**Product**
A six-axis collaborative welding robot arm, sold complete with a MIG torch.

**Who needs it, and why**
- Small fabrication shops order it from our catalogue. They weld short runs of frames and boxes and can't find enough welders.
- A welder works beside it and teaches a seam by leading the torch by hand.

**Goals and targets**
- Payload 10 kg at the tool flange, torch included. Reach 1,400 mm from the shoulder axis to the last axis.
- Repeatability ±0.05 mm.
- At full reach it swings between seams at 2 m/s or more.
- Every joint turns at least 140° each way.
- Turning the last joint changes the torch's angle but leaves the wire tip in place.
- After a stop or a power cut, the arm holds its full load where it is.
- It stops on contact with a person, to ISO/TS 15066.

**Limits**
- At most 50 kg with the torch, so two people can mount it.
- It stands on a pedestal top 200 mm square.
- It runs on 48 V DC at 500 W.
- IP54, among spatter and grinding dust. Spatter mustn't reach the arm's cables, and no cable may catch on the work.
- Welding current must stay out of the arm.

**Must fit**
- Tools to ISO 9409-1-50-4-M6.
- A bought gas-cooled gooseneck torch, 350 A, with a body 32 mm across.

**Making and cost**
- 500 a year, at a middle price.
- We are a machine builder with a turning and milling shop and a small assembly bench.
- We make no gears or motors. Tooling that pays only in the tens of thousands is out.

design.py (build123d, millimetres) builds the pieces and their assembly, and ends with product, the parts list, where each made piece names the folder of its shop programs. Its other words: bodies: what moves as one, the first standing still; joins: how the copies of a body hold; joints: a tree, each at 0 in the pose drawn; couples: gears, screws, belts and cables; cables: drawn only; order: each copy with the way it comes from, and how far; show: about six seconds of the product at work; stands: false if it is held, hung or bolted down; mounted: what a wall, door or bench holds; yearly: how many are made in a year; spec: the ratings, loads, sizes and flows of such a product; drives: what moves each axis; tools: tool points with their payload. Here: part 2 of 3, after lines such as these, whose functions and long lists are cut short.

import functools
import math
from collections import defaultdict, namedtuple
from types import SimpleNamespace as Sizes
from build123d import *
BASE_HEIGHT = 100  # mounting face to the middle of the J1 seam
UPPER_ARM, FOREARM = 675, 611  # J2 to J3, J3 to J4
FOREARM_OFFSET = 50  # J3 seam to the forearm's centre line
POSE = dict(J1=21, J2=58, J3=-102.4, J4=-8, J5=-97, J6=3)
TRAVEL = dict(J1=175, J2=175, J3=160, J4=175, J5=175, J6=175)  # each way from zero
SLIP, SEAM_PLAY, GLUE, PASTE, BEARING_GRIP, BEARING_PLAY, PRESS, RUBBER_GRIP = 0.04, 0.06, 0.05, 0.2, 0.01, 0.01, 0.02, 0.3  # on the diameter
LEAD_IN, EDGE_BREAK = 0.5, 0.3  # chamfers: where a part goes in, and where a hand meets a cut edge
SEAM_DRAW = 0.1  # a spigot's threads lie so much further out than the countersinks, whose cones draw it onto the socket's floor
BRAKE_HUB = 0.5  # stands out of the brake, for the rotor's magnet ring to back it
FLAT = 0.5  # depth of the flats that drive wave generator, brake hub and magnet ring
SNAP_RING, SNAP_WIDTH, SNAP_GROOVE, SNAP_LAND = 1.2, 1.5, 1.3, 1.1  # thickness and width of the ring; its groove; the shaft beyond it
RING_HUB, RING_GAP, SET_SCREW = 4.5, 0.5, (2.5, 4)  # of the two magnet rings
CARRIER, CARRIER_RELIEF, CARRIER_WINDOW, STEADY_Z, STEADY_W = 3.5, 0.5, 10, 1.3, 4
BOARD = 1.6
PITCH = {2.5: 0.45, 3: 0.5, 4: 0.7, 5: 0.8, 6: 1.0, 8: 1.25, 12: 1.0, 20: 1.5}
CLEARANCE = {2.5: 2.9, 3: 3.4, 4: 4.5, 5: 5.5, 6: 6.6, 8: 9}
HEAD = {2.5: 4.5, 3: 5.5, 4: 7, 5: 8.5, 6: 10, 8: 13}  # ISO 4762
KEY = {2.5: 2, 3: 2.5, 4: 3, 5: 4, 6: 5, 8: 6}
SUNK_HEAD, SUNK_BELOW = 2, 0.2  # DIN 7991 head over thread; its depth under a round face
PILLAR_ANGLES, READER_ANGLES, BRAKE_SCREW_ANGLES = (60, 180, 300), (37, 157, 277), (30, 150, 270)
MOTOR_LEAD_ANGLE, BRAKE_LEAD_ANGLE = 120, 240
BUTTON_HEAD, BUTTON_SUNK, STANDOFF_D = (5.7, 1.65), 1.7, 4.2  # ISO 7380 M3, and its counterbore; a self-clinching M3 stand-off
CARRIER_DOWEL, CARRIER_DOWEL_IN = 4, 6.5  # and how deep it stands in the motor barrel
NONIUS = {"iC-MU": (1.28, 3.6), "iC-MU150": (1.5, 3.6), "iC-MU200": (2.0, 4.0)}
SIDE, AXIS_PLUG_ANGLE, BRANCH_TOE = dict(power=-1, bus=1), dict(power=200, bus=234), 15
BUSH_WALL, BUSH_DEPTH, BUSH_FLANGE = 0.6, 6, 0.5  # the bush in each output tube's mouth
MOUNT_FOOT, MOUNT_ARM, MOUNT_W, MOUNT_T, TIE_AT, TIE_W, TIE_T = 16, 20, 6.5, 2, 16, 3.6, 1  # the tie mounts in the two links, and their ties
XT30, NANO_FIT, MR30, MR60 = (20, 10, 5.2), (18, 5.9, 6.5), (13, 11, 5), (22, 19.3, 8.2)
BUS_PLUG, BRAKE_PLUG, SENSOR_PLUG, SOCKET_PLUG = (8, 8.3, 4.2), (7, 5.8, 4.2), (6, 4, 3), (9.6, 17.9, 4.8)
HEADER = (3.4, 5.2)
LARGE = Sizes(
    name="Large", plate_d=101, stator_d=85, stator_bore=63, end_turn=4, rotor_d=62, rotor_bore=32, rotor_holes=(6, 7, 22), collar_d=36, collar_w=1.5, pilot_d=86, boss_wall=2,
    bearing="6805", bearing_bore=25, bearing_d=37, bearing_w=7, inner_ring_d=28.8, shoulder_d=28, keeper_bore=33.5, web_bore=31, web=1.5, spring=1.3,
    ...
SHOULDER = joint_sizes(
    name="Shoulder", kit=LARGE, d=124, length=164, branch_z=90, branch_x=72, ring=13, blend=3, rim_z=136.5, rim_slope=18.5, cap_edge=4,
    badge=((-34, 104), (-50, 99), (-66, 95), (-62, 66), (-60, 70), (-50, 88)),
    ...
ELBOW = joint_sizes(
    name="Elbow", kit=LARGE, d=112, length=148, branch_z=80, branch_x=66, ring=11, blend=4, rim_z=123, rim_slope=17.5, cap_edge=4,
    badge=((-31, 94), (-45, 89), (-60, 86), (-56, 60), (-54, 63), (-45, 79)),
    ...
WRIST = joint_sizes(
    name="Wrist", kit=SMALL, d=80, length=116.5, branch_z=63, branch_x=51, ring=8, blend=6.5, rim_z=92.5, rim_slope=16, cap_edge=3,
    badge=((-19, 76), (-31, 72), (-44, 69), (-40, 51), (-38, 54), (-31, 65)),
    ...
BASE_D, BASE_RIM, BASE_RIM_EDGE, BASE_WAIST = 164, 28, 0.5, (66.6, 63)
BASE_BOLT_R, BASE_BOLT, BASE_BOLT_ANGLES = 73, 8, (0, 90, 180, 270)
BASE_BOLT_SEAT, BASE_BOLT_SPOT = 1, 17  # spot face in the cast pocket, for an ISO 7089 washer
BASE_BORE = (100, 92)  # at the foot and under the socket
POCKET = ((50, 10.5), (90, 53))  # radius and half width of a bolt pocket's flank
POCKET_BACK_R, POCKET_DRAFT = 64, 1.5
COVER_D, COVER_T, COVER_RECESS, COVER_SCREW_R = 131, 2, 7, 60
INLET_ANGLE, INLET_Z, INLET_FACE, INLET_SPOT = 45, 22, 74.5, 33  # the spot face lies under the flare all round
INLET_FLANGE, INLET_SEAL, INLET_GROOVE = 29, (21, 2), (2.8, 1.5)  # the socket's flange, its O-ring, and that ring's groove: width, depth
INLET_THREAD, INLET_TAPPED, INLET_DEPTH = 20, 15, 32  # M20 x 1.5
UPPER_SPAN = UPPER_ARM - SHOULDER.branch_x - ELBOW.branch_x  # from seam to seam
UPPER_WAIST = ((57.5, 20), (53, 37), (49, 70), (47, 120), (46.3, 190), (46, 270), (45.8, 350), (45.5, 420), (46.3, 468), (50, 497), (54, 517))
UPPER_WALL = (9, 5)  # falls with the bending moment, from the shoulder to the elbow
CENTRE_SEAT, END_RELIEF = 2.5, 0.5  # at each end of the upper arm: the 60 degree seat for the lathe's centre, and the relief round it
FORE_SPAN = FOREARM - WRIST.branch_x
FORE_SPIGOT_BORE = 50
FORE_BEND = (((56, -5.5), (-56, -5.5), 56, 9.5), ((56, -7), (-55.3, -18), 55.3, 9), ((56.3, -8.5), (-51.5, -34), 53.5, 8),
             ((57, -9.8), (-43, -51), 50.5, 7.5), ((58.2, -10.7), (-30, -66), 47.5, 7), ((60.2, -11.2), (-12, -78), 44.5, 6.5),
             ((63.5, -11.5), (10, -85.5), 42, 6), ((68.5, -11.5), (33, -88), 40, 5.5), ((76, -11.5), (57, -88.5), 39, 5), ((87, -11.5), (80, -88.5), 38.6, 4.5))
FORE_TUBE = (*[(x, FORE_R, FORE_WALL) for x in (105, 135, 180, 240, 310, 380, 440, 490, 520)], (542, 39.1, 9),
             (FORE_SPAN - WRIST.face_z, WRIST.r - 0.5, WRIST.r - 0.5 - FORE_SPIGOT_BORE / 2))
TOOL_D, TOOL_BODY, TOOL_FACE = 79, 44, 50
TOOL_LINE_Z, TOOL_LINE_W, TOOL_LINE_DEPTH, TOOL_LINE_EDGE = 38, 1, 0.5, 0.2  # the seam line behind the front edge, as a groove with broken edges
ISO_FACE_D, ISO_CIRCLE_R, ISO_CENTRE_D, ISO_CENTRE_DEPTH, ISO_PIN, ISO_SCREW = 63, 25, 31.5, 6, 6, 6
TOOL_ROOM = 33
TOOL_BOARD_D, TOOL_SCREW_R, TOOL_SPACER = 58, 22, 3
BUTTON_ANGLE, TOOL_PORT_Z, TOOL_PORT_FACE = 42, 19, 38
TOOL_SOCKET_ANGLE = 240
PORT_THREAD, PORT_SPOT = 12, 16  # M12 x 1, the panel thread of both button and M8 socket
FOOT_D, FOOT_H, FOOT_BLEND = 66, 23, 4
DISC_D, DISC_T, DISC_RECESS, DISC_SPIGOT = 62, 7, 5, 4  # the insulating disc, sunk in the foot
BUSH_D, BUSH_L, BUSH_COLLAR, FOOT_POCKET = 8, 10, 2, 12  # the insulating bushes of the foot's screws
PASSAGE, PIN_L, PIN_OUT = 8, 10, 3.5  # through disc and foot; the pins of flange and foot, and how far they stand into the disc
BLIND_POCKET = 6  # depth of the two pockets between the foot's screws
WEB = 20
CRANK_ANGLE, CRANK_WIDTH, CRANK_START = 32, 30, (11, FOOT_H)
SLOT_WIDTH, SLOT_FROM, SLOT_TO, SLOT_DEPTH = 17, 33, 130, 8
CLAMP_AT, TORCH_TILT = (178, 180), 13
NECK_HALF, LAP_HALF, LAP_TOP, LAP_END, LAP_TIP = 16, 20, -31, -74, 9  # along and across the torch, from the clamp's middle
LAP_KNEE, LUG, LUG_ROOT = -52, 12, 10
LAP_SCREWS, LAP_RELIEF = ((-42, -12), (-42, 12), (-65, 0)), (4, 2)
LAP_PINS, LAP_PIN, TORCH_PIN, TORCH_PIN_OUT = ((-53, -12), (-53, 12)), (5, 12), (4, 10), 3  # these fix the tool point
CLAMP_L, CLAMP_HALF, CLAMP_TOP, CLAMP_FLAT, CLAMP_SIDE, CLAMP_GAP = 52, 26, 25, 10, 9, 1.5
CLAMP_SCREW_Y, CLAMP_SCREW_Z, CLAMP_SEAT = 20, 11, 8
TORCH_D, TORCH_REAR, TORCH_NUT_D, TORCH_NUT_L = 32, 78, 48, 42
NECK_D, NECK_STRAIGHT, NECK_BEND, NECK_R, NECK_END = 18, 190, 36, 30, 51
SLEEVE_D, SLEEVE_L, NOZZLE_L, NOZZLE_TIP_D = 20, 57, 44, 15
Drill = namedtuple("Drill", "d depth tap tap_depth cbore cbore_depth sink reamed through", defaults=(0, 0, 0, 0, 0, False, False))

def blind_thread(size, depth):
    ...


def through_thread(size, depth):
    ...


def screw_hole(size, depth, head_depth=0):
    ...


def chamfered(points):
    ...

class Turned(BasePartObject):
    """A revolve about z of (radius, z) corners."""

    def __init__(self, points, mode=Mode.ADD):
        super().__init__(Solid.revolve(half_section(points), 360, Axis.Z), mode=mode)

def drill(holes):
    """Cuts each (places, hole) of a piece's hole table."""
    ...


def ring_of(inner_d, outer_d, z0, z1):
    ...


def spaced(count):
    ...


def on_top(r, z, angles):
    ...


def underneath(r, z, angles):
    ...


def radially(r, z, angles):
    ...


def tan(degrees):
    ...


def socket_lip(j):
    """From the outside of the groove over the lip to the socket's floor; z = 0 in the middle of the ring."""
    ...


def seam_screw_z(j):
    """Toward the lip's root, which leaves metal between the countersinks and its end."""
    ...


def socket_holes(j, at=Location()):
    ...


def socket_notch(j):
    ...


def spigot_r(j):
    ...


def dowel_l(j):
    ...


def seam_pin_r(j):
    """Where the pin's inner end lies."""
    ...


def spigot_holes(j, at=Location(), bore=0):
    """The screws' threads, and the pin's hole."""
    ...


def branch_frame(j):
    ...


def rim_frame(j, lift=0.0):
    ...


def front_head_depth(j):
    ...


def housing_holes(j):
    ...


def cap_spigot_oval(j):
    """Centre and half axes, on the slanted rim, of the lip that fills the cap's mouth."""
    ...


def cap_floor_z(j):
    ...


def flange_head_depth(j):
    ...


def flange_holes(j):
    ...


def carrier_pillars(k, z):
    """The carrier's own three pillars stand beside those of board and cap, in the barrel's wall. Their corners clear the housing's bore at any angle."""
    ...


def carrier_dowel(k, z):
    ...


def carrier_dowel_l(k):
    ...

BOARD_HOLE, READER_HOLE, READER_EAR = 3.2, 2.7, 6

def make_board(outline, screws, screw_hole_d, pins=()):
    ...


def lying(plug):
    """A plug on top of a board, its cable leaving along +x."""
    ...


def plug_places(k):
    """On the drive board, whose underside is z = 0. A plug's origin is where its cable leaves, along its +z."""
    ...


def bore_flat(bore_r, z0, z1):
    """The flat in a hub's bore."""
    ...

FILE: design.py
def make_tube_bush(k):
    """PTFE, in the mouth of the output tube, where the cables bend toward their plugs. Slit, so that it goes round them after the plugs have passed; z = 0 on the tube's end."""
    outer_r, bore_r = (k.tube_bore + PRESS) / 2, k.tube_bore / 2 - BUSH_WALL
    with BuildPart() as bush:
        Turned([(bore_r, -BUSH_DEPTH, 0.2), (outer_r, -BUSH_DEPTH, 0.2), (outer_r, 0), (k.steady_bore / 2, 0), (k.steady_bore / 2, BUSH_FLANGE), (bore_r, BUSH_FLANGE)])
        fillet(edges().filter_by(GeomType.CIRCLE).group_by(Axis.Z)[-1].sort_by(SortBy.RADIUS)[0], 1.5)
        Box(k.tube_d, 0.3, 3 * BUSH_DEPTH, align=(Align.MIN, Align.CENTER, Align.CENTER), mode=Mode.SUBTRACT)
    return bush.part


def brake_holes(k):
    return on_top(k.brake_screw_r, k.brake_h, BRAKE_SCREW_ANGLES), screw_hole(k.brake_screw, k.brake_h, k.brake_screw)


BRAKE_DISC, BRAKE_LIFT = (3, 5), 0.2


def make_brake_body(k):
    """Its face holds the rear bearing's outer ring."""
    bore_r, disc_r, (z0, z1) = k.keeper_bore / 2, k.brake_screw_r - 2.6, BRAKE_DISC
    with BuildPart() as body:
        Turned([(bore_r, 0), (k.brake_d / 2, 0, 0.4), (k.brake_d / 2, k.brake_h, 0.4), (bore_r, k.brake_h), (bore_r, z1 + BRAKE_LIFT), (disc_r, z1 + BRAKE_LIFT),
                (disc_r, z0 - BRAKE_LIFT), (bore_r, z0 - BRAKE_LIFT)])
        drill([brake_holes(k)])
    return body.part


def make_brake_disc(k):
    bore_r, hub_r, disc_r, (z0, z1) = k.brake_seat_d / 2, k.brake_seat_d / 2 + 2.5, k.brake_screw_r - 3.1, BRAKE_DISC
    front, rear = SNAP_RING + SNAP_LAND, k.brake_h + BRAKE_HUB
    with BuildPart() as disc:
        Turned([(bore_r, front, 0.2), (hub_r, front), (hub_r, z0), (disc_r, z0), (disc_r, z1), (hub_r, z1), (hub_r, rear), (bore_r, rear)])
        add(bore_flat(bore_r, front, rear))
    return disc.part


def set_screw_holes(k):
    """(mouth, depth, radius of the screw's tip) in the rotor's ring and in the output's."""
    rings = ((k.encoder_d, k.brake_seat_d, RING_HUB / 2, FLAT), (k.output_ring_d, k.steady_bore, 1.5 * RING_HUB + RING_GAP, BEARING_PLAY / 2))
    return [(radially(d / 2, z, [0])[0], (d - bore) / 2, bore / 2 - under) for d, bore, z, under in rings]


def sensor_r(chip, pairs):
    """A nonius sensor stands midway between its two tracks."""
    pole, spacing = NONIUS[chip]
    return pairs * pole / math.pi - spacing / 2


def make_motor_ring(k):
    """Two magnet tracks on the rim's face. The output's ring lies inside the rim, whose hole lets a key at that ring's set screw."""
    rim_r, top = k.output_ring_d / 2 + RING_GAP, 2 * RING_HUB + RING_GAP
    (mouth, depth, _), (inner_mouth, _, _) = set_screw_holes(k)
    with BuildPart() as ring:
        Turned([(k.brake_seat_d / 2, 0, 0.2), (k.encoder_d / 2, 0), (k.encoder_d / 2, top), (rim_r, top), (rim_r, RING_HUB), (k.brake_seat_d / 2, RING_HUB)])
        drill([([mouth], Drill(SET_SCREW[0], depth, through=True)), (radially(k.encoder_d / 2, inner_mouth.position.Z, [0]), Drill(3, k.encoder_d / 2 - rim_r, through=True))])
    return ring.part


def make_output_ring(k):
    z0, (mouth, depth, _) = RING_HUB + RING_GAP, set_screw_holes(k)[1]
    with BuildPart() as ring:
        Turned([(k.steady_bore / 2, z0, 0.1), *ring_of(k.steady_bore, k.output_ring_d, z0, z0 + RING_HUB)[1:]])
        drill([([mouth], Drill(SET_SCREW[0], depth, through=True))])
    return ring.part


def make_pillar(length, flats, stud, thread):
    with BuildPart() as pillar:
        with BuildSketch():
            RegularPolygon(flats / 2, 6, major_radius=False, rotation=30)
        extrude(amount=length)
        Turned([(0, 0), (0, -stud), (1.5, -stud, 0.3), (1.5, 0)])
        with Locations((0, 0, length)):
            Hole(1.5, thread)
    return pillar.part


def make_spacer(length):
    with BuildPart() as spacer:
        Turned(ring_of(3.2, 6, 0, length))
    return spacer.part


def make_standoff(k):
    with BuildPart() as standoff:
        Turned(ring_of(3, STANDOFF_D, 0, CARRIER + k.board_gap))
    return standoff.part


def make_gap_pad(k):
    """Between carrier and transistors, at its free thickness."""
    with BuildPart() as pad:
        Box(*k.gap_pad, align=(Align.CENTER, Align.CENTER, Align.MIN))
    return pad.part


def make_plug(length, width, thick):
    """A keyed socket with its plug in it, as one block; the cable leaves at the origin"""
    with BuildPart() as plug:
        with BuildSketch():
            Rectangle(thick, width)
            chamfer(vertices().group_by(Axis.Y)[-1], thick / 4)
        extrude(amount=-length)
    return plug.part


def make_header(k):
    """Both halves, one soldered to each board, as one block"""
    with BuildPart() as header:
        Box(*HEADER, CARRIER + k.board_gap, align=(Align.CENTER, Align.CENTER, Align.MAX))
    return header.part


def make_cap_screw(size, length):
    with BuildPart() as screw:
        Turned([(0, -length), (size / 2, -length, size / 8), (size / 2, 0), (HEAD[size] / 2, 0), (HEAD[size] / 2, size, size / 10), (0, size)])
        with BuildSketch(Plane.XY.offset(size)):
            RegularPolygon(KEY[size] / 2, 6, major_radius=False)
        extrude(amount=-0.55 * size, mode=Mode.SUBTRACT)
    return screw.part


def make_button_screw(length):
    head_r, high = BUTTON_HEAD[0] / 2, BUTTON_HEAD[1]
    with BuildPart() as screw:
        with BuildSketch(Plane.XZ):
            with BuildLine():
                Polyline(chamfered([(1.2, high), (0, high), (0, -length), (1.5, -length, 0.35), (1.5, 0), (head_r, 0), (head_r, 0.25)]))
                RadiusArc((1.2, high), (head_r, 0.25), 3.3)
            make_face()
        revolve(axis=Axis.Z)
        with BuildSketch(Plane.XY.offset(high)):
            RegularPolygon(1, 6, major_radius=False)
        extrude(amount=-1.1, mode=Mode.SUBTRACT)
    return screw.part


def make_sunk_screw(size, length):
    head_r = SUNK_HEAD * size / 2
    with BuildPart() as screw:
        Turned([(0, -length), (size / 2, -length, size / 10), (size / 2, size / 2 - head_r), (head_r, 0), (0, 0)])
        with BuildSketch():
            RegularPolygon((KEY[size] - 0.5 - (size > 4) * 0.5) / 2, 6, major_radius=False)
        extrude(amount=-0.44 * size, mode=Mode.SUBTRACT)
    return screw.part


def make_set_screw(size, length):
    with BuildPart() as screw:
        Turned([(0, -length), (size / 2, -length, size / 5), (size / 2, 0, size / 10), (0, 0)])
        with BuildSketch():
            RegularPolygon(size / 4, 6, major_radius=False)
        extrude(amount=-length / 2, mode=Mode.SUBTRACT)
    return screw.part


def make_dowel(d, length):
    with BuildPart() as pin:
        Turned([(0, 0), (d / 2, 0, d / 10), (d / 2, length, d / 10), (0, length)])
    return pin.part


# ================================================================ the harness's tie mounts, at both ends of each link
TIE_ROOM = (2 * LARGE.lane + SHOULDER.power_d, SHOULDER.power_d + 0.1)  # for the two cables, one behind the other
MOUNT_REACH = MOUNT_FOOT + TIE_ROOM[0] / 2  # from the screw to the middle of the two cables
MOUNT_THREAD = blind_thread(3, 7)


def link_mount(j, angle, relief=0.0):
    """On the end face of a link's spigot, inside the socket's floor: z out of that face, x toward the link's axis."""
    return on_top(j.branch_bore / 2 - MOUNT_W / 2 - 0.4, relief - j.ring / 2, [angle])[0] * Rot(0, 180, 0)


def flange_mount(j):
    """On the front face of an output flange, with the cables on the joint's axis."""
    return on_top(MOUNT_REACH, -j.ring / 2, [90])[0] * Rot(0, 180, 0)


def make_tie_mount():
    """A right-angle mount: its foot lies on z = 0, and its arm holds the cables off the link's wall and edge."""
    with BuildPart() as mount:
        with BuildSketch():
            Circle(MOUNT_W / 2)
            Rectangle(MOUNT_FOOT, MOUNT_W, align=(Align.MIN, Align.CENTER))
            Circle(CLEARANCE[3] / 2, mode=Mode.SUBTRACT)
        extrude(amount=MOUNT_T)
        with BuildSketch(Plane.YZ.offset(MOUNT_FOOT)):
            Rectangle(MOUNT_W, MOUNT_ARM, align=(Align.CENTER, Align.MAX))
            with Locations(*[(side * MOUNT_W / 2, -TIE_AT) for side in (1, -1)]):
                Rectangle(MOUNT_W - TIE_ROOM[1], TIE_W + 0.2, mode=Mode.SUBTRACT)
        extrude(amount=-MOUNT_T)
    return mount.part


def make_cable_tie():
    """Round the mount's waist and both cables; in the mount's frame."""
    length, width = MOUNT_T + TIE_ROOM[0], TIE_ROOM[1]
    with BuildPart() as tie:
        with BuildSketch(Plane.XY.offset(-TIE_AT)):
            with Locations((MOUNT_FOOT - MOUNT_T + length / 2, 0)):
                RectangleRounded(length + 2 * TIE_T, width + 2 * TIE_T, TIE_T)
                Rectangle(length, width, mode=Mode.SUBTRACT)
            with Locations((MOUNT_FOOT - MOUNT_T - TIE_T, 0)):
                Rectangle(3, width, align=(Align.MAX, Align.CENTER))  # its head
        extrude(amount=TIE_W / 2, both=True)
    return tie.part


# ================================================================ base
BASE_SHOULDER_Z = BASE_HEIGHT - SHOULDER.ring / 2
INLET = Rot(0, 0, INLET_ANGLE) * Pos(INLET_FACE, 0, INLET_Z) * Rot(0, 90, 0)


def base_flare():
    """The outside from the rim's top edge to the seam ring."""
    return (BASE_D / 2 - BASE_RIM_EDGE, BASE_RIM), BASE_WAIST, (SHOULDER.r - 0.4, BASE_SHOULDER_Z)


def base_pockets():
    (inner_r, inner_half), (outer_r, outer_half) = POCKET
    with BuildPart() as pockets:
        with BuildSketch(Plane.XY.offset(BASE_RIM)):
            with PolarLocations(0, 4):
                Polygon((inner_r, -inner_half), (outer_r, -outer_half), (outer_r, outer_half), (inner_r, inner_half), align=None)
        extrude(amount=BASE_HEIGHT - 10, taper=-POCKET_DRAFT)
        Turned([(0, BASE_RIM), (POCKET_BACK_R, BASE_RIM), (POCKET_BACK_R - BASE_HEIGHT * tan(POCKET_DRAFT), BASE_RIM + BASE_HEIGHT), (0, BASE_RIM + BASE_HEIGHT)], mode=Mode.SUBTRACT)
    return pockets.part


def base_holes():
    return [(on_top(BASE_BOLT_R, BASE_RIM, BASE_BOLT_ANGLES), screw_hole(BASE_BOLT, BASE_RIM, BASE_BOLT_SEAT)._replace(cbore=BASE_BOLT_SPOT)),
            (underneath(BASE_BOLT_R, 0, (135, 315)), Drill(8, 12, reamed=True)),  # dowels in the table
            (underneath(COVER_SCREW_R, COVER_RECESS, (0, 90, 180, 270)), blind_thread(4, 10)),
            socket_holes(SHOULDER, Pos(0, 0, BASE_HEIGHT))]


def base_foot():
    """The machined underside, from the bore to the rim's top edge."""
    return [(BASE_BORE[0] / 2, COVER_RECESS), (COVER_D / 2 + 0.5, COVER_RECESS), (COVER_D / 2 + 0.5, 0, LEAD_IN), (BASE_D / 2, 0, 0.8),
            (BASE_D / 2, BASE_RIM - BASE_RIM_EDGE), base_flare()[0]]


def make_base():
    lip = [(r, z + BASE_HEIGHT, *c) for r, z, *c in socket_lip(SHOULDER)]
    with BuildPart() as base:
        with BuildSketch(Plane.XZ):
            with BuildLine():
                Polyline(chamfered([base_flare()[2], *lip, (BASE_BORE[1] / 2, BASE_SHOULDER_Z), *base_foot()]))
                ThreePointArc(*base_flare())
            make_face()
        revolve(axis=Axis.Z)
        add([base_pockets(), Pos(0, 0, BASE_HEIGHT) * socket_notch(SHOULDER)], mode=Mode.SUBTRACT)
        drill(base_holes())
        with Locations(*on_top(BASE_BOLT_R, BASE_RIM - BASE_BOLT_SEAT, BASE_BOLT_ANGLES)):
            mouth_r = CLEARANCE[BASE_BOLT] / 2 + EDGE_BREAK
            Turned([(0, 0), (mouth_r, 0), (0, -mouth_r)], mode=Mode.SUBTRACT)
        with Locations(INLET):
            core_r = (INLET_THREAD - PITCH[INLET_THREAD]) / 2
            Turned([(0, 10), (INLET_SPOT / 2, 10), (INLET_SPOT / 2, 0), (INLET_THREAD / 2, 0), (INLET_THREAD / 2, -INLET_TAPPED), (core_r, -INLET_TAPPED),
                    (core_r, -INLET_DEPTH), (0, -INLET_DEPTH)], mode=Mode.SUBTRACT)
    return base.part


def make_base_cover():
    with BuildPart() as cover:
        with BuildSketch():
            Circle(COVER_D / 2)
            with PolarLocations(COVER_SCREW_R, 4):
                Circle(CLEARANCE[4] / 2, mode=Mode.SUBTRACT)
        extrude(amount=COVER_T)
    return cover.part


def make_panel_socket(thread, length, flange_d, height, coupling):
    with BuildPart() as socket:
        Turned([(0, -length), (thread / 2, -length, LEAD_IN), (thread / 2, 0), (flange_d / 2, 0), (flange_d / 2, height / 4), (coupling / 2, height / 4),
                (coupling / 2, height, 0.3), (0.38 * coupling, height), (0.38 * coupling, height / 3), (0, height / 3)])
    return socket.part


def make_base_socket():
    """With a groove for its O-ring under the flange."""
    with BuildPart() as socket:
        add(make_panel_socket(INLET_THREAD, 12, INLET_FLANGE, 18, INLET_THREAD))
        Turned(ring_of(INLET_SEAL[0], INLET_SEAL[0] + 2 * INLET_GROOVE[0], 0, INLET_GROOVE[1]), mode=Mode.SUBTRACT)
    return socket.part


def make_o_ring(bore, cord):
    with BuildPart() as ring:
        Torus((bore + cord) / 2, cord / 2)
    return ring.part


# ================================================================ upper arm; z = 0 in the shoulder's seam
UPPER_FAR_END = Pos(0, 0, UPPER_SPAN) * Rot(180, 0, 0)
UPPER_BORES = (88, 77)  # inside the two spigots
UPPER_MOUNTS = (link_mount(SHOULDER, -90, END_RELIEF), link_mount(ELBOW, 90, END_RELIEF))  # each in its seam's frame


def upper_arm_outside():
    return [(SHOULDER.r - 0.5, SHOULDER.face_z), *UPPER_WAIST, (ELBOW.r - 0.5, UPPER_SPAN - ELBOW.face_z)]


def upper_arm_inside():
    wall = lambda z: UPPER_WALL[0] + (UPPER_WALL[1] - UPPER_WALL[0]) * z / UPPER_SPAN
    return [(UPPER_BORES[0] / 2, 20), *[(r - wall(z), z) for r, z in UPPER_WAIST[2:-2]], (UPPER_BORES[1] / 2, UPPER_SPAN - 20)]


def spigot(j, bore):
    """From the bore over the spigot to the shoulder behind it."""
    return [(bore / 2, -j.ring / 2), (spigot_r(j), -j.ring / 2, 0.6), (spigot_r(j), j.face_z), (j.r - 0.5, j.face_z)]


def upper_arm_end(j, bore):
    """The spigot, with the centre's seat in its mouth. Only the land outside the relief bears on the socket's floor."""
    face, relief_r = END_RELIEF - j.ring / 2, j.branch_bore / 2
    return [(bore / 2, face + CENTRE_SEAT), (bore / 2 + CENTRE_SEAT * tan(30), face), (relief_r, face), *spigot(j, 2 * relief_r)]


def upper_arm_holes():
    return [*spigot_holes(SHOULDER, bore=UPPER_BORES[0]), *spigot_holes(ELBOW, UPPER_FAR_END, UPPER_BORES[1])]


def make_upper_arm():
    outside, inside = upper_arm_outside(), upper_arm_inside()
    far = [(r, UPPER_SPAN - z, *c) for r, z, *c in upper_arm_end(ELBOW, UPPER_BORES[1])]
    with BuildPart() as arm:
        with BuildSketch(Plane.XZ):
            with BuildLine():
                Polyline(chamfered([inside[0], *upper_arm_end(SHOULDER, UPPER_BORES[0])]))
                Spline(outside)
                Polyline(chamfered([inside[-1], *far]))
                Spline(inside)
            make_face()
        revolve(axis=Axis.Z)
        drill([*upper_arm_holes(), ([UPPER_MOUNTS[0], UPPER_FAR_END * UPPER_MOUNTS[1]], MOUNT_THREAD)])
    return arm.part


# ================================================================ forearm; z = 0 in the elbow's seam, the tube along +x
FORE_WRIST_END = Pos(FORE_SPAN, 0, -FOREARM_OFFSET) * Rot(0, -90, 0)
FORE_MOUNT = link_mount(WRIST, 90)


def forearm_sections():
    """The rows of bend and tube with one more between each pair, on a smooth curve, so that the loft can't bulge."""
    rows = [(*crook, *back, half_width, wall) for crook, back, half_width, wall in FORE_BEND]
    rows += [(x, r - FOREARM_OFFSET, x, -r - FOREARM_OFFSET, r, wall) for x, r, wall in FORE_TUBE]
    steps = [[v - u for u, v in zip(a, b)] for a, b in zip(rows, rows[1:])]
    slopes = [[0, steps[0][1], 0, steps[0][3], 0, 0], *([2 * p * q / (p + q) if p * q > 0 else 0 for p, q in zip(a, b)] for a, b in zip(steps, steps[1:])), steps[-1]]
    middles = [[(a + b) / 2 + (p - q) / 8 for a, b, p, q in zip(*pair)] for pair in zip(rows, rows[1:], slopes, slopes[1:])]
    return [row for pair in zip(rows, middles) for row in pair] + rows[-1:]


@functools.cache
def forearm_body(hollow):
    """The outside of bend and tube, or their room, which runs on through socket and spigot."""
    rows = forearm_sections()
    if hollow:
        first, last = rows[0], rows[-1]
        rows = [(first[0], -3, first[2], -3, *first[4:]), *rows, *[(last[0] + more, last[1], last[2] + more, *last[3:]) for more in (6, 13)]]
    with BuildPart() as body:
        for x0, z0, x1, z1, half_width, wall in rows:
            across = Vector(x0 - x1, 0, z0 - z1)
            half_depth, half_width = across.length / 2 - hollow * wall, min(half_width, across.length / 2) - hollow * wall
            with BuildSketch(Plane(((x0 + x1) / 2, 0, (z0 + z1) / 2), across, across.cross(Vector(0, 1, 0)))):
                with BuildLine():
                    for start in range(0, 360, 90):
                        add(Edge.make_ellipse(half_depth, half_width, Plane.XY, start, start + 90))
                make_face()
        loft()
    return body.part


def forearm_holes():
    return [socket_holes(ELBOW), *spigot_holes(WRIST, FORE_WRIST_END, FORE_SPIGOT_BORE)]


def make_forearm():
    with BuildPart() as arm:
        add(forearm_body(False))
        Turned(socket_lip(ELBOW))
        with Locations(FORE_WRIST_END):
            Turned([*spigot(WRIST, 0)[:3], (0, WRIST.face_z)])
        add([forearm_body(True), socket_notch(ELBOW)], mode=Mode.SUBTRACT)
        drill([*forearm_holes(), ([FORE_WRIST_END * FORE_MOUNT], MOUNT_THREAD)])
    return arm.part


# ================================================================ tool flange; z = 0 in the seam, the face toward -z
TOOL_BOARD_Z = TOOL_SPACER - TOOL_ROOM
BUTTON = radially(TOOL_PORT_FACE, -TOOL_PORT_Z, [BUTTON_ANGLE])[0]
TOOL_SOCKET = radially(TOOL_PORT_FACE, -TOOL_PORT_Z, [TOOL_SOCKET_ANGLE])[0]


def tool_flange_profile():
    floor = ISO_CENTRE_DEPTH - TOOL_FACE
    return [(0, floor), (ISO_CENTRE_D / 2, floor), (ISO_CENTRE_D / 2, -TOOL_FACE, LEAD_IN), (ISO_FACE_D / 2, -TOOL_FACE, LEAD_IN), (ISO_FACE_D / 2, -TOOL_BODY),
            (TOOL_D / 2, -TOOL_BODY, 1.5), (TOOL_D / 2, -WRIST.ring / 2), *socket_lip(WRIST), (WRIST.branch_bore / 2, -WRIST.ring / 2), (WRIST.branch_bore / 2, -TOOL_ROOM), (0, -TOOL_ROOM)]


def tool_flange_holes():
    return [(underneath(ISO_CIRCLE_R, -TOOL_FACE, spaced(4)), blind_thread(ISO_SCREW, 10.5)),
            (underneath(ISO_CIRCLE_R, -TOOL_FACE, [90]), Drill(ISO_PIN, PIN_L - PIN_OUT + 0.5, reamed=True)),
            (on_top(TOOL_SCREW_R, -TOOL_ROOM, PILLAR_ANGLES), blind_thread(3, 6.5)), socket_holes(WRIST)]


def make_tool_flange():
    with BuildPart() as flange:
        Turned(tool_flange_profile())
        Turned(ring_of(TOOL_D - 2 * TOOL_LINE_DEPTH, TOOL_D + 1, -TOOL_LINE_Z, TOOL_LINE_W - TOOL_LINE_Z), mode=Mode.SUBTRACT)
        chamfer(flange.edges(Select.LAST).filter_by(GeomType.CIRCLE).group_by(SortBy.RADIUS)[-1], TOOL_LINE_EDGE)
        drill(tool_flange_holes())
        add(socket_notch(WRIST), mode=Mode.SUBTRACT)
        with Locations(BUTTON, TOOL_SOCKET):
            Turned([(0, 3), (PORT_SPOT / 2, 3), (PORT_SPOT / 2, 0), (PORT_THREAD / 2, 0), (PORT_THREAD / 2, -8), (0, -8)], mode=Mode.SUBTRACT)
    return flange.part


def tool_board_outline():
    with BuildSketch() as outline:
        Circle(TOOL_BOARD_D / 2)
    return outline.sketch


def make_tool_board():
    return make_board(tool_board_outline(), on_top(TOOL_SCREW_R, 0, PILLAR_ANGLES), BOARD_HOLE)


def make_button():
    with BuildPart() as button:
        Turned([(0, -12), (6, -12, LEAD_IN), (6, 0), (7, 0), (7, 1.4, LEAD_IN), (4.6, 1.4), (4.6, 0.8), (4.3, 0.8), (4.3, 1.6), (0, 1.6)])
    return button.part


# ================================================================ bracket and clamp
CLAMP = Pos(CLAMP_AT[0], 0, CLAMP_AT[1]) * Rot(0, -TORCH_TILT, 0)  # z along the torch, x away from the bracket
CRANK = Pos(CRANK_START[0], 0, CRANK_START[1]) * Rot(0, CRANK_ANGLE, 0)  # z along the crank
FOOT_Z, FOOT_SEAT = DISC_T - DISC_RECESS, 14  # the foot's lower edge, and the floor of its screws' pockets
FLANGE_PIN_ANGLE, FOOT_PIN_ANGLE = 270, 90


def in_side_view(frame, x, z):
    point = (frame * Pos(x, 0, z)).position
    return point.X, point.Z


def crank_corner(side, neck):
    """Where an edge of the crank meets an edge of the neck."""
    edge, along = Axis((CRANK * Pos(side * CRANK_WIDTH / 2, 0, 0)).position, Plane(CRANK).z_dir), Plane(CLAMP * Pos(0, 0, neck))
    point = along.intersect(edge)
    return point.X, point.Z


def bracket_web():
    root = lambda side: in_side_view(CRANK, side * CRANK_WIDTH / 2, (side * CRANK_WIDTH / 2) * tan(CRANK_ANGLE) - 3)
    head = [(LAP_KNEE, -LAP_HALF), (LAP_TOP, -LAP_HALF), (LAP_TOP, LAP_HALF), (LAP_KNEE, LAP_HALF)]
    heel = [in_side_view(CRANK, -CRANK_WIDTH / 2, 2), (-28, FOOT_H + 5), (-28, FOOT_H - 3)]
    return [root(1), crank_corner(1, -NECK_HALF), *[in_side_view(CLAMP, *corner) for corner in head], crank_corner(-1, NECK_HALF), *heel]

def disc_profile():
    spigot_radius, outer_r = (ISO_CENTRE_D - SLIP) / 2, (DISC_D - SLIP) / 2
    return [(PASSAGE / 2, -DISC_SPIGOT), (spigot_radius, -DISC_SPIGOT, LEAD_IN), (spigot_radius, 0), (outer_r, 0, 0.3), (outer_r, DISC_T, LEAD_IN), (PASSAGE / 2, DISC_T)]


def disc_holes():
    pin_hole = Drill(ISO_PIN + 0.02, PIN_OUT + 0.5, reamed=True)
    return [(on_top(ISO_CIRCLE_R, DISC_T, spaced(4)), Drill(BUSH_D + 0.2, DISC_T, through=True)),
            (on_top(ISO_CIRCLE_R, DISC_T, [FOOT_PIN_ANGLE]), pin_hole), (underneath(ISO_CIRCLE_R, 0, [FLANGE_PIN_ANGLE]), pin_hole)]


def make_insulating_disc():
    """Keeps welding current out of the arm. Flange and foot each have a pin in a blind hole of it, so no metal crosses, and the foot fits one way only"""
    with BuildPart() as disc:
        Turned(disc_profile())
        drill(disc_holes())
    return disc.part


def make_insulating_bush():
    bore_r, collar_r = ISO_SCREW / 2 + 0.1, FOOT_POCKET / 2 - 0.2
    with BuildPart() as bush:
        Turned([(bore_r, -BUSH_L), (BUSH_D / 2, -BUSH_L, 0.3), (BUSH_D / 2, 0), (collar_r, 0), (collar_r, BUSH_COLLAR), (bore_r, BUSH_COLLAR)])
    return bush.part


def lap_pin_holes(frame, side):
    return [frame * Pos(x, 0, z) * Rot(90 * side, 0, 0) for x, z in LAP_PINS], Drill(LAP_PIN[0] + 0.02 * (side < 0), LAP_PIN[1] / 2 + 0.5 + 0.5 * (side < 0), reamed=True)


def bracket_holes():
    lap = [CLAMP * Pos(x, WEB / 2, z) * Rot(-90, 0, 0) for x, z in LAP_SCREWS]
    return [(on_top(ISO_CIRCLE_R, FOOT_H, spaced(4)), Drill(BUSH_D + 0.2, FOOT_H - DISC_T, cbore=FOOT_POCKET, cbore_depth=FOOT_H - FOOT_SEAT, through=True)),
            (underneath(ISO_CIRCLE_R, DISC_T, [FOOT_PIN_ANGLE]), Drill(ISO_PIN, PIN_L - PIN_OUT + 0.5, reamed=True)),
            (underneath(0, DISC_T, [0]), Drill(PASSAGE, 42, through=True)), (lap, through_thread(5, WEB / 2)), lap_pin_holes(CLAMP, 1)]


def bracket_blank():
    """Foot and web, with a pocket in each side."""
    with BuildPart() as blank:
        with BuildSketch(Plane.XZ) as web:
            Polygon(bracket_web()[::-1], align=None)
            fillet(web.vertices().filter_by(lambda v: v.Y > FOOT_H + 6), 6)
        extrude(amount=WEB / 2, both=True)
        with BuildSketch(Plane.XZ.offset(WEB / 2), Plane.XZ.offset(SLOT_DEPTH - WEB / 2)):
            with Locations(in_side_view(CRANK, 0, (SLOT_FROM + SLOT_TO) / 2)):
                SlotCenterToCenter(SLOT_TO - SLOT_FROM, SLOT_WIDTH, rotation=90 - CRANK_ANGLE)
        extrude(amount=-SLOT_DEPTH, mode=Mode.SUBTRACT)
        fillet(blank.edges().filter_by(lambda edge: abs(abs(edge.center().Y) + SLOT_DEPTH - WEB / 2) < 0.01), 2)
        with BuildSketch(Plane.YZ) as root:
            with Locations((0, FOOT_H)):
                Rectangle(WEB + 2 * FOOT_BLEND, FOOT_BLEND, align=(Align.CENTER, Align.MIN))
            with Locations(*[(side * (WEB / 2 + FOOT_BLEND), FOOT_H + FOOT_BLEND) for side in (1, -1)]):
                Circle(FOOT_BLEND, mode=Mode.SUBTRACT)
        extrude(amount=28, both=True)
        Turned([(0, FOOT_Z), (FOOT_D / 2, FOOT_Z), (FOOT_D / 2, FOOT_H, 0.8), (0, FOOT_H)])
    return blank.part


def make_torch_bracket():
    step_x = LAP_END - 0.3
    with BuildPart() as bracket:
        add(bracket_blank())
        Turned([(0, FOOT_Z), (DISC_D / 2 + LEAD_IN, FOOT_Z), (DISC_D / 2, FOOT_Z + LEAD_IN), (DISC_D / 2, DISC_T), (0, DISC_T)], mode=Mode.SUBTRACT)
        for end, depth in ((LAP_TOP + 6, 0), (step_x + LAP_RELIEF[0], LAP_RELIEF[1])):  # the lap, and the relief along its step
            with BuildSketch(Plane.XZ.offset(-depth)):
                Polygon([in_side_view(CLAMP, *corner) for corner in ((end, -30), (step_x, -30), (step_x, 30), (end, 30))], align=None)
            extrude(amount=WEB, dir=(0, -1, 0), mode=Mode.SUBTRACT)
        drill(bracket_holes())
        with Locations(*on_top(ISO_CIRCLE_R, FOOT_H, (FLANGE_PIN_ANGLE, FOOT_PIN_ANGLE))):
            Hole(FOOT_POCKET / 2, BLIND_POCKET)
    return bracket.part


def clamp_screw_places(x):
    return [Pos(x, y, z) * Rot(0, 90, 0) for y in (-CLAMP_SCREW_Y, CLAMP_SCREW_Y) for z in (-CLAMP_SCREW_Z, CLAMP_SCREW_Z)]


def saddle_section():
    gap, waist = -CLAMP_GAP / 2, -CLAMP_SIDE - 5
    return [(gap, CLAMP_HALF), (waist, CLAMP_HALF), (LAP_TOP, LUG), (LAP_TOP, 0), (LAP_END, 0), (LAP_END, -LUG), (LAP_TOP, -LUG), (waist, -CLAMP_HALF), (gap, -CLAMP_HALF)]


def saddle_side():
    half = [(0, CLAMP_L / 2), (-CLAMP_SIDE - 5, CLAMP_L / 2), (LAP_TOP, LAP_HALF), (LAP_KNEE, LAP_HALF), (LAP_END, LAP_TIP)]
    return [*half, *[(x, -z) for x, z in half[::-1]]]


TORCH_KEY = Pos(-TORCH_D / 2, 0, 0) * Rot(0, 90, 0)  # at the bottom of the saddle's bore


def saddle_holes():
    """The clamp's tap holes run out through the sloping back."""
    return [(clamp_screw_places(-CLAMP_GAP / 2), blind_thread(4, 9.5)._replace(depth=24)), ([TORCH_KEY], Drill(TORCH_PIN[0], TORCH_PIN[1] - TORCH_PIN_OUT + 0.5, reamed=True)),
            ([Pos(x, -LUG, z) * Rot(90, 0, 0) for x, z in LAP_SCREWS], screw_hole(5, LUG, 5.5)), lap_pin_holes(Location(), -1)]


def make_clamp_saddle():
    with BuildPart() as saddle:
        with BuildSketch():
            Polygon(saddle_section(), align=None)
            fillet(vertices().sort_by_distance((LAP_TOP, -LUG, 0))[0], LUG_ROOT)
            Circle(TORCH_D / 2, mode=Mode.SUBTRACT)
        extrude(amount=CLAMP_L / 2, both=True)
        with BuildSketch(Plane.XZ):
            Polygon(saddle_side(), align=None)
            fillet(vertices().filter_by_position(Axis.X, LAP_TOP - 1, LAP_TOP + 1), LUG_ROOT)
        extrude(amount=CLAMP_HALF, both=True, mode=Mode.INTERSECT)
        drill(saddle_holes())
    return saddle.part


def clamp_cap_section():
    half = [(CLAMP_GAP / 2, -CLAMP_HALF), (CLAMP_SIDE, -CLAMP_HALF), (CLAMP_TOP, -CLAMP_FLAT)]
    return [*half, *[(x, -y) for x, y in half[::-1]]]


def clamp_cap_holes():
    return [(clamp_screw_places(CLAMP_TOP), screw_hole(4, CLAMP_TOP - CLAMP_GAP / 2, CLAMP_TOP - CLAMP_SEAT))]


def make_clamp_cap():
    with BuildPart() as cap:
        with BuildSketch():
            Polygon(clamp_cap_section(), align=None)
            Circle(TORCH_D / 2, mode=Mode.SUBTRACT)
        extrude(amount=CLAMP_L / 2, both=True)
        drill(clamp_cap_holes())
    return cap.part


# ================================================================ the torch, bought complete; z = 0 in the middle of the clamp
NECK_FROM = CLAMP_L / 2 + 8
NECK_OUT = Pos(-NECK_R, 0, NECK_STRAIGHT) * Rot(0, -NECK_BEND, 0) * Pos(NECK_R, 0, NECK_END)  # the neck's end, z along the nozzle
GAS_BORE = 7  # gas and the wire's liner
CORE_D = 22


def make_torch_body():
    """The insulating housing, with the hole for the saddle's pin that sets the torch's roll and depth."""
    with BuildPart() as body:
        Turned([(CORE_D / 2, -TORCH_REAR), (TORCH_D / 2, -TORCH_REAR, 1.5), (TORCH_D / 2, -CLAMP_L / 2 - 10), (TORCH_D / 2 + 2, -CLAMP_L / 2 - 10, 0.6), (TORCH_D / 2 + 2, -CLAMP_L / 2),
                (TORCH_D / 2, -CLAMP_L / 2), (TORCH_D / 2, CLAMP_L / 2 + 30), (CORE_D / 2, CLAMP_L / 2 + 30)])
        drill([([TORCH_KEY * Rot(180, 0, 0)], Drill(TORCH_PIN[0] + 0.02, TORCH_PIN_OUT, through=True))])
    return body.part


def make_torch_core():
    """Carries current, gas and wire from the hose pack to the neck"""
    with BuildPart() as core:
        Turned([(9, 8 - TORCH_REAR), (CORE_D / 2, 8 - TORCH_REAR), (CORE_D / 2, CLAMP_L / 2 + 30), (NECK_D / 2, CLAMP_L / 2 + 30), (NECK_D / 2, NECK_FROM), (GAS_BORE / 2, NECK_FROM),
                (GAS_BORE / 2, 25 - TORCH_REAR), (9, 25 - TORCH_REAR)])
    return core.part


def make_torch_nut():
    z0 = CLAMP_L / 2 + 0.5
    z1 = z0 + TORCH_NUT_L
    with BuildPart() as nut:
        Turned([(TORCH_D / 2, z0), (TORCH_NUT_D / 2, z0, 2), (TORCH_NUT_D / 2, z1 - 9, 3), (17, z1 - 9), (17, z1 - 4, 1.5), (12.5, z1 - 4), (12.5, z1, 1),
                (NECK_D / 2, z1), (NECK_D / 2, CLAMP_L / 2 + 30), (TORCH_D / 2, CLAMP_L / 2 + 30)])
        with Locations(*radially(TORCH_NUT_D / 2, z0 + 17, spaced(6))):
            Box(20, 9, 2.4, mode=Mode.SUBTRACT)  # finger flutes
    return nut.part


def make_torch_neck():
    with BuildPart() as neck:
        with BuildLine(Plane.XZ):
            Line((0, NECK_FROM), (0, NECK_STRAIGHT))
            JernArc((0, NECK_STRAIGHT), (0, 1), NECK_R, NECK_BEND)
            Line(in_side_view(NECK_OUT, 0, -NECK_END), in_side_view(NECK_OUT, 0, 0))
        with BuildSketch(Plane.XY.offset(NECK_FROM)):
            Circle(NECK_D / 2)
            Circle(GAS_BORE / 2, mode=Mode.SUBTRACT)
        sweep()
    return neck.part


def make_torch_sleeve():
    with BuildPart() as sleeve:
        Turned([(GAS_BORE / 2, 0), (SLEEVE_D / 2, 0, LEAD_IN), (SLEEVE_D / 2, SLEEVE_L, 0.7), (8, SLEEVE_L), (8, SLEEVE_L + 8), (GAS_BORE / 2, SLEEVE_L + 8)])
    return sleeve.part


def make_gas_nozzle():
    z0, z1 = SLEEVE_L, SLEEVE_L + NOZZLE_L
    with BuildPart() as nozzle:
        Turned([(8, z0), (SLEEVE_D / 2, z0, 0.7), (SLEEVE_D / 2, z0 + 14), (NOZZLE_TIP_D / 2, z1), (NOZZLE_TIP_D / 2 - 1.3, z1), (8, z0 + 14)])
    return nozzle.part


def make_contact_tip():
    """Gas diffuser and contact tip for 1.2 mm wire"""
    z0, z1 = SLEEVE_L + 8, SLEEVE_L + NOZZLE_L - 2
    with BuildPart() as tip:
        Turned([(GAS_BORE / 2, z0), (5.5, z0), (5.5, z0 + 10), (4, z0 + 12), (4, z1 - 5), (2.5, z1), (0.7, z1), (0.7, z0 + 10), (GAS_BORE / 2, z0 + 8)])
        with Locations(*radially(5.5, z0 + 5, spaced(4))):
            Hole(1, 3)
    return tip.part


# ================================================================ where the joints stand
# Each joint has the frame of its housing, and that of its output, which is also the frame of the socket on that output.
BASE_SEAM = Pos(0, 0, BASE_HEIGHT)
J1 = BASE_SEAM * Rot(0, 0, 90 + POSE["J1"])
J2_OUT = J1 * branch_frame(SHOULDER)
J2 = J2_OUT * Rot(0, 0, 180 + POSE["J2"])
UPPER = J2 * branch_frame(SHOULDER)
J3 = J2 * Pos(UPPER_ARM, 0, SHOULDER.branch_z - ELBOW.branch_z) * Rot(0, 0, 180)
J3_OUT = J3 * Rot(0, 0, 180 + POSE["J3"])
J4 = J3_OUT * Pos(FOREARM, 0, WRIST.branch_z - FOREARM_OFFSET) * Rot(0, 180, 0)
J4_OUT = J4 * Rot(0, 0, 180 + POSE["J4"])
J5 = J4_OUT * branch_frame(WRIST).inverse()
J5_OUT = J5 * Rot(0, 0, 180 + POSE["J5"])
J6 = J5_OUT * branch_frame(WRIST).inverse()
J6_OUT = J6 * Rot(0, 0, 180 + POSE["J6"])
BRACKET = J6_OUT * Rot(180, 0, 0) * Pos(0, 0, TOOL_FACE)
TORCH = BRACKET * CLAMP

Joint = namedtuple("Joint", "name size frame out housed driven")  # housed, driven: the bodies of its housing and of its output
JOINTS = [Joint("J1", SHOULDER, J1, BASE_SEAM, "shoulder", "base"), Joint("J2", SHOULDER, J2, J2_OUT, "upper arm", "shoulder"),
          Joint("J3", ELBOW, J3, J3_OUT, "upper arm", "forearm"), Joint("J4", WRIST, J4, J4_OUT, "forearm", "wrist 1"),
          Joint("J5", WRIST, J5, J5_OUT, "wrist 1", "wrist 2"), Joint("J6", WRIST, J6, J6_OUT, "wrist 2", "tool")]
CARRIED = ("J1", "J2")  # these two housings turn on their own outputs

# ================================================================ every copy: its place, its body, what holds it, and its step
places, bodies, joins = defaultdict(list), defaultdict(list, base=[]), []
drives, couples, hinges, rotor_hinges = [], [], [], []


def copy(piece, place, body):
    places[piece].append(place)
    bodies[body].append(name := f"{piece}-{len(places[piece])}")
    return name


def point(place):
    return [round(v, 3) for v in place.position]


def way(place, sign=1):
    return [round(sign * v, 6) for v in Plane(place).z_dir]


def step(copies, place, travel, sign=1):
    """These go in along the z of that place."""
    return {"put": copies if isinstance(copies, list) else [copies], "from": way(place, sign), "travel": travel}


def cap_screws(size, length, frame, spots, body, sunk=0.0, kind="Screw"):
    names = [copy(f"{kind} M{size}x{length}", frame * spot * Pos(0, 0, -sunk), body) for spot in spots]
    return step(names, frame * spots[0], length + 25)


def tie_point(seat, body, arm_out=False):
    """A mount, its screw, and the tie round the cables. Its arm reaches into the link behind the seat, or with arm_out stands off it."""
    place = seat * Pos(0, 0, MOUNT_T) * Rot(180, 0, 0) if arm_out else seat
    mount, tie = copy("Tie mount", place, body), copy("Cable tie", place, body)
    joins.append([tie, mount, "tie"])
    return [step(mount, seat, 30), cap_screws(3, 8, seat, [Pos(0, 0, MOUNT_T)], body, kind="Button screw"), {"put": [tie], "in_place": "tied"}]


def seam_pin(j, frame, body, spigot_piece):
    pin = copy(f"Dowel {j.dowel}x{dowel_l(j)}", place := frame * radially(seam_pin_r(j), 0, [0])[0], body)
    joins.append([pin, spigot_piece, "press"])
    return step(pin, place, 15)


def close_seam(j, frame, body):
    """The radial screws one by one, then the ring, stretched and rolled into its groove."""
    size, length, count = j.seam_screw
    spots = [frame * spot for spot in radially(j.lip_r - SUNK_BELOW + SEAM_DRAW / 2, seam_screw_z(j) + SEAM_DRAW, spaced(count))]
    steps = [step(copy(f"Sunk screw M{size}x{length}", spot, body), spot, length + 5) for spot in spots]
    return [*steps, {"put": [copy(f"{j.name} seam ring", frame, body)], "in_place": "opened"}]


def encoder_ring(joint, which, body):
    """0: the rotor's ring, 1: the output's; each with its set screw."""
    k, at = joint.size.kit, joint.frame * Pos(0, 0, joint.size.encoder_z)
    mouth, _, tip_r = set_screw_holes(k)[which]
    ring = copy(f"{k.name} {('motor', 'output')[which]} encoder ring", at, body)
    screw = copy("Set screw M{}x{}".format(*SET_SCREW), at * radially(tip_r + SET_SCREW[1], mouth.position.Z, [0])[0], body)
    return [step(ring, at, 25), step(screw, at * mouth, k.encoder_d / 2)]


def board_stack(joint):
    """The carrier with bearing and reader board, centred by the output tube, on its dowel and its own screws; on its stand-offs the drive board."""
    name, j, at, _, body, driven = joint
    k, level = j.kit, lambda z: at * Pos(0, 0, z)
    carrier, reader, board = (copy(f"{k.name} {piece}", level(z), body) for piece, z in (("carrier", j.carrier_z), ("reader board", j.reader_z), ("drive board", j.board_z)))
    steady = [copy(f"{k.name} steady bearing {ring}", level(j.carrier_z + STEADY_Z), owner) for ring, owner in (("inner", driven), ("outer", body))]
    pad = copy(f"{k.name} gap pad", at * on_top(k.bridge_r, j.carrier_z + CARRIER, [MOTOR_LEAD_ANGLE])[0], body)
    spot = {plug: level(j.board_z) * place for plug, place in plug_places(k).items()}
    standoffs, cap_pillars = ([copy(piece, at * place, body) for place in on_top(k.pillar_r, z, PILLAR_ANGLES)]
                              for piece, z in ((f"{k.name} stand-off", j.carrier_z), ("Cap pillar", j.board_z + BOARD)))
    header = copy(f"{k.name} header", spot["header"], body)
    top = [copy(piece, spot[plug], body) for plug, piece in (("branch_power", "Large power plug"), ("axis_power", f"{k.name} power plug"), ("branch_bus", "Bus plug"), ("axis_bus", "Bus plug"))]
    under = [copy(piece, spot[plug], body) for plug, piece in (("motor", k.motor_piece), ("sensor", "Sensor plug"), ("brake", "Brake plug"))]
    # The bearing's outer ring is bonded with a retaining compound, as the warm aluminium grows away from it.
    joins.extend([*[[part, carrier, "press"] for part in standoffs], *[[part, carrier, "glue"] for part in (steady[1], pad)], [header, reader, "solder"],
                  *[[plug, board, "solder"] for plug in top + under]])
    return [{"group": f"{name} reader", "steps": [{"put": [reader]}, step(header, at, 10)]},
            {"group": f"{name} carrier", "steps": [{"put": [carrier]}, step(standoffs, at, 10, -1), step(steady, at, 10), step(pad, at, 10), step(f"@{name} reader", at, 15, -1),
                                                   cap_screws(2.5, 5, at, underneath(k.reader_screw_r, j.reader_z, READER_ANGLES), body)]}, step(f"@{name} carrier", at, 30),
            cap_screws(3, 8, at, carrier_pillars(k, j.carrier_z + CARRIER), body, BUTTON_SUNK, "Button screw"),
            {"group": f"{name} driver", "steps": [{"put": [board]}, step(top, at, 15), step(under, at, 30, -1)]}, step(f"@{name} driver", at, 40),
            step(cap_pillars, at, 30)]


def build_motor(joint):
    """Motor, brake and wave generator as one unit, which comes off the reducer with six screws. Gives its steps, its wave generator, its stator and its magnets."""
    name, j, at, _, housed, _ = joint
    k, rotor, level = j.kit, f"{name} rotor", lambda z: at * Pos(0, 0, z)
    barrel, stator, plate = copy(f"{j.name} motor barrel", at, housed), copy(f"{j.name} stator", at, housed), copy(f"{k.name} bearing plate", level(j.plate_z), housed)
    shaft, magnets, wave = (copy(f"{j.name} {piece}", at, rotor) for piece in ("rotor shaft", "magnet rotor", "wave generator"))
    front, rear = ([copy(f"{k.name} bearing inner", level(z), rotor), copy(f"{k.name} bearing outer", level(z), housed)] for z in (j.front_bearing_z, j.rear_bearing_z))
    spring = copy(f"{k.name} wave spring", level(j.spring_z - 0.02), housed)
    seal = copy(f"{k.name} shaft seal", level(j.web_z) * Rot(180, 0, 0), housed)
    pillars = [copy(f"{k.name} pillar", at * spot, housed) for spot in carrier_pillars(k, j.brake_z)]
    dowel = copy(f"Dowel {CARRIER_DOWEL}x{carrier_dowel_l(k)}", at * carrier_dowel(k, j.plate_z - CARRIER_DOWEL_IN)[0], housed)
    nose_ring, rear_ring = copy(f"{k.name} nose snap ring", level(j.hub_z - SNAP_RING), rotor), copy(f"{k.name} bearing snap ring", level(j.brake_z), rotor)
    brake = [copy(f"{j.brake} brake body", level(j.brake_z), housed), copy(f"{j.brake} brake disc", level(j.brake_z), rotor)]
    # Of this unit only the motor's two halves are glued: the stator with a heat-conducting epoxy, the magnets with a retaining compound.
    joins.extend([[stator, barrel, "glue"], [magnets, shaft, "glue"], [seal, barrel, "press"], [dowel, barrel, "press"], *[[part, shaft, "press"] for part in (front[0], rear[0], wave)],
                  [nose_ring, shaft, "snap"], [rear_ring, shaft, "snap"]])
    # The shaft goes in over a mandrel, which keeps the magnets off the stator. Both bearings are pressed by their inner rings and slide into their
    # seats; the rear one and the wave generator are pressed on in view, with the shaft's other end on the anvil.
    steps = [{"put": [barrel]}, step(seal, at, 10, -1), step(dowel, at, 15), step(stator, at, 80), step(spring, at, 90),
             {"group": f"{name} shaft", "steps": [{"put": [shaft]}, step(magnets, at, 70), step(front, at, 40, -1)]}, step(f"@{name} shaft", at, 100),
             step(plate, at, 45), step(pillars, at, 40), step(rear, at, 45), step(rear_ring, at, 35),
             step(wave, at, 25, -1), step(nose_ring, at, 10, -1),
             step(brake, at, 40), cap_screws(k.brake_screw, k.brake_screw_l, level(j.brake_z), brake_holes(k)[0], housed, k.brake_screw), *encoder_ring(joint, 0, rotor)]
    return steps, wave, stator, magnets


def build_joint(joint, housing_name):
    """The drive is built on the bench and slid into its housing from the cap's end. Gives the steps of the joint and of its cap."""
    name, j, at, out, housed, driven = joint
    k, rotor = j.kit, f"{name} rotor"
    level = lambda z: at * Pos(0, 0, z)
    housing, flange, tube = copy(housing_name, at, housed), copy(f"{j.name} output flange", out, driven), copy(f"{j.name} output tube", out, driven)
    spline, cup = copy(f"{j.name} circular spline", at, housed), copy(f"{j.name} flexspline", out, driven)
    output_seal = copy(f"{j.name} output seal", level(j.face_z), housed)
    v_ring, grommet = copy(f"{k.name} V-ring", out * Pos(0, 0, j.wave_z), driven), copy(f"{j.name} cable grommet", out, driven)
    pin_z = j.gear_z - dowel_l(j) / 2
    dowels = [copy(f"Dowel {j.dowel}x{dowel_l(j)}", frame * Pos(r, 0, pin_z), body) for frame, r, body in ((at, j.front_screw_r, housed), (out, j.flange_screw_r, driven))]
    bush, rim = copy(f"{k.name} tube bush", out * Pos(0, 0, j.tube_end_z), driven), at * rim_frame(j)
    gasket, cap = copy(f"{j.name} cap gasket", rim * Pos(cap_spigot_oval(j)[0], 0, 0), housed), copy(f"{j.name} cap", at, housed)
    joins.extend([[gasket, housing, "glue"], [tube, cup, "press"], [output_seal, housing, "press"], [v_ring, cup, "press"],
                  [grommet, flange, "press"], [bush, tube, "press"], [dowels[0], spline, "press"], [dowels[1], cup, "press"]])
    motor, wave, stator, magnets = build_motor(joint)
    drive = [
        {"put": [spline, cup]}, step(dowels, at, 15, -1), step(v_ring, at, 40), step(tube, at, 60),
        {"group": f"{name} motor", "steps": motor}, step(f"@{name} motor", at, j.length - j.wave_z),
        cap_screws(k.tie, j.tie_l, at, on_top(k.tie_r, j.brake_z, spaced(6)), housed), *encoder_ring(joint, 1, driven), *board_stack(joint)]
    whole = [
        {"put": [housing]}, step(output_seal, at, 15, -1), {"group": f"{name} drive", "steps": drive}, step(f"@{name} drive", at, j.length),
        cap_screws(*j.front_screw[:2], at, housing_holes(j)[0][0], housed, front_head_depth(j)),
        step(flange, at, 30, -1), cap_screws(*j.flange_screw[:2], out, flange_holes(j)[0][0], driven, flange_head_depth(j)), step(grommet, at, 30, -1),
        seam_pin(j, out, driven, flange)]
    closing = [step(bush, at, 25), step(gasket, rim, 60), step(cap, at, 60), cap_screws(3, 6, at, on_top(k.pillar_r, cap_floor_z(j), PILLAR_ANGLES), housed, kind="Button screw")]

    carried = name in CARRIED
    hinges.append({"name": name, "type": "hinge", "on": driven if carried else housed, "moves": housed if carried else driven, "at": point(at), "axis": way(at),
                   "range": [-TRAVEL[name] - POSE[name], TRAVEL[name] - POSE[name]]})
    rotor_hinges.append({"name": f"{name} motor", "type": "hinge", "on": housed, "moves": rotor, "at": point(level(j.rotor_z)), "axis": way(at)})
    couples.append({"follows": f"{name} motor", "drive": name, "ratio": j.ratio if carried else -j.ratio, "between": [wave, cup], "unit": True})
    drives.append({"joint": name, "by": [stator, magnets], "rated": j.rated, "peak": j.peak, "speed": j.speed, "brake": True})
    return {"group": name, "steps": whole}, closing


TOOL_BOARD = J6_OUT * Pos(0, 0, TOOL_BOARD_Z)
# The plugs on the tool board, whose underside is z = 0: the harness's stand upright, those of button and socket lie. Each is keyed, and no two are alike.
upright = lambda kind, plug: Pos(0, 3.8 * SIDE[kind], BOARD + plug[0]) * Rot(0, 0, 90)
TOOL_PLUG_R = 18
TOOL_PLUGS = {"Tool plug": upright("power", NANO_FIT), "Tool bus plug": upright("bus", BUS_PLUG),
              "Button plug": Rot(0, 0, BUTTON_ANGLE - 60) * Pos(TOOL_PLUG_R, 0) * Rot(0, 0, 90) * lying(BRAKE_PLUG),
              "Socket plug": Rot(0, 0, TOOL_SOCKET_ANGLE - 100) * Pos(TOOL_PLUG_R, 0) * Rot(0, 0, 90) * lying(SOCKET_PLUG)}


def build_tool():
    flange, board = copy("Tool flange", J6_OUT, "tool"), copy("Tool board", TOOL_BOARD, "tool")
    plugs = [copy(piece, TOOL_BOARD * spot, "tool") for piece, spot in TOOL_PLUGS.items()]
    spacers = [copy("Tool spacer", J6_OUT * spot, "tool") for spot in on_top(TOOL_SCREW_R, -TOOL_ROOM, PILLAR_ANGLES)]
    button, socket = copy("Free-drive button", J6_OUT * BUTTON, "tool"), copy("Tool socket", J6_OUT * TOOL_SOCKET, "tool")
    flange_pin, foot_pin = (copy(f"Dowel {ISO_PIN}x{PIN_L}", BRACKET * on_top(ISO_CIRCLE_R, z, [angle])[0], "tool")
                            for z, angle in ((PIN_OUT - PIN_L, FLANGE_PIN_ANGLE), (DISC_T - PIN_OUT, FOOT_PIN_ANGLE)))
    disc, bracket, saddle, cap = copy("Insulating disc", BRACKET, "tool"), copy("Torch bracket", BRACKET, "tool"), copy("Clamp saddle", TORCH, "tool"), copy("Clamp cap", TORCH, "tool")
    seats = on_top(ISO_CIRCLE_R, FOOT_SEAT, spaced(4))
    bushes = [copy("Insulating bush", BRACKET * spot, "tool") for spot in seats]
    lap_pins = [copy("Dowel {}x{}".format(*LAP_PIN), spot * Pos(0, 0, -LAP_PIN[1] / 2), "tool") for spot in lap_pin_holes(TORCH, 1)[0]]
    key = copy("Dowel {}x{}".format(*TORCH_PIN), TORCH * TORCH_KEY * Pos(0, 0, TORCH_PIN_OUT - TORCH_PIN[1]), "tool")
    torch = [*[copy(part, TORCH, "tool") for part in ("Torch body", "Torch core", "Torch nut", "Torch neck")],
             *[copy(part, TORCH * NECK_OUT, "tool") for part in ("Torch sleeve", "Contact tip", "Gas nozzle")]]
    joins.extend([*[[plug, board, "solder"] for plug in plugs], [flange_pin, flange, "press"], *[[pin, bracket, "press"] for pin in (foot_pin, *lap_pins)], [key, saddle, "press"],
                  [cap, torch[0], "clamp"], [saddle, torch[0], "clamp"]])
    across, lap = TORCH * Rot(0, 90, 0), TORCH * Rot(90, 0, 0)
    # Button and socket come with their leads. The plugs go edgewise through the ports, turn freely while these are screwed in, and are plugged from above.
    inside = [{"put": [flange]}, step(flange_pin, BRACKET, 20), step(spacers, J6_OUT, 45),
              {"group": "tool board", "steps": [{"put": [board]}, step(plugs, J6_OUT, 10)]}, step("@tool board", J6_OUT, 45),
              cap_screws(3, 10, TOOL_BOARD, on_top(TOOL_SCREW_R, BOARD, PILLAR_ANGLES), "tool"), step(button, J6_OUT * BUTTON, 20), step(socket, J6_OUT * TOOL_SOCKET, 20)]
    outside = [step(disc, BRACKET, 20), {"group": "bracket", "steps": [{"put": [bracket]}, step(foot_pin, BRACKET, 20, -1), step(lap_pins, lap, 25)]}, step("@bracket", BRACKET, 20),
               step(bushes, BRACKET, 25), cap_screws(ISO_SCREW, 25, BRACKET, seats, "tool", -BUSH_COLLAR),
               step(saddle, lap, 30), cap_screws(5, 16, TORCH, saddle_holes()[2][0], "tool", 5.5), step(key, across, 20),
               step(torch, across, 40), step(cap, across, 30), cap_screws(4, 16, TORCH, clamp_screw_places(CLAMP_SEAT), "tool")]
    return {"group": "tool flange", "steps": inside}, outside
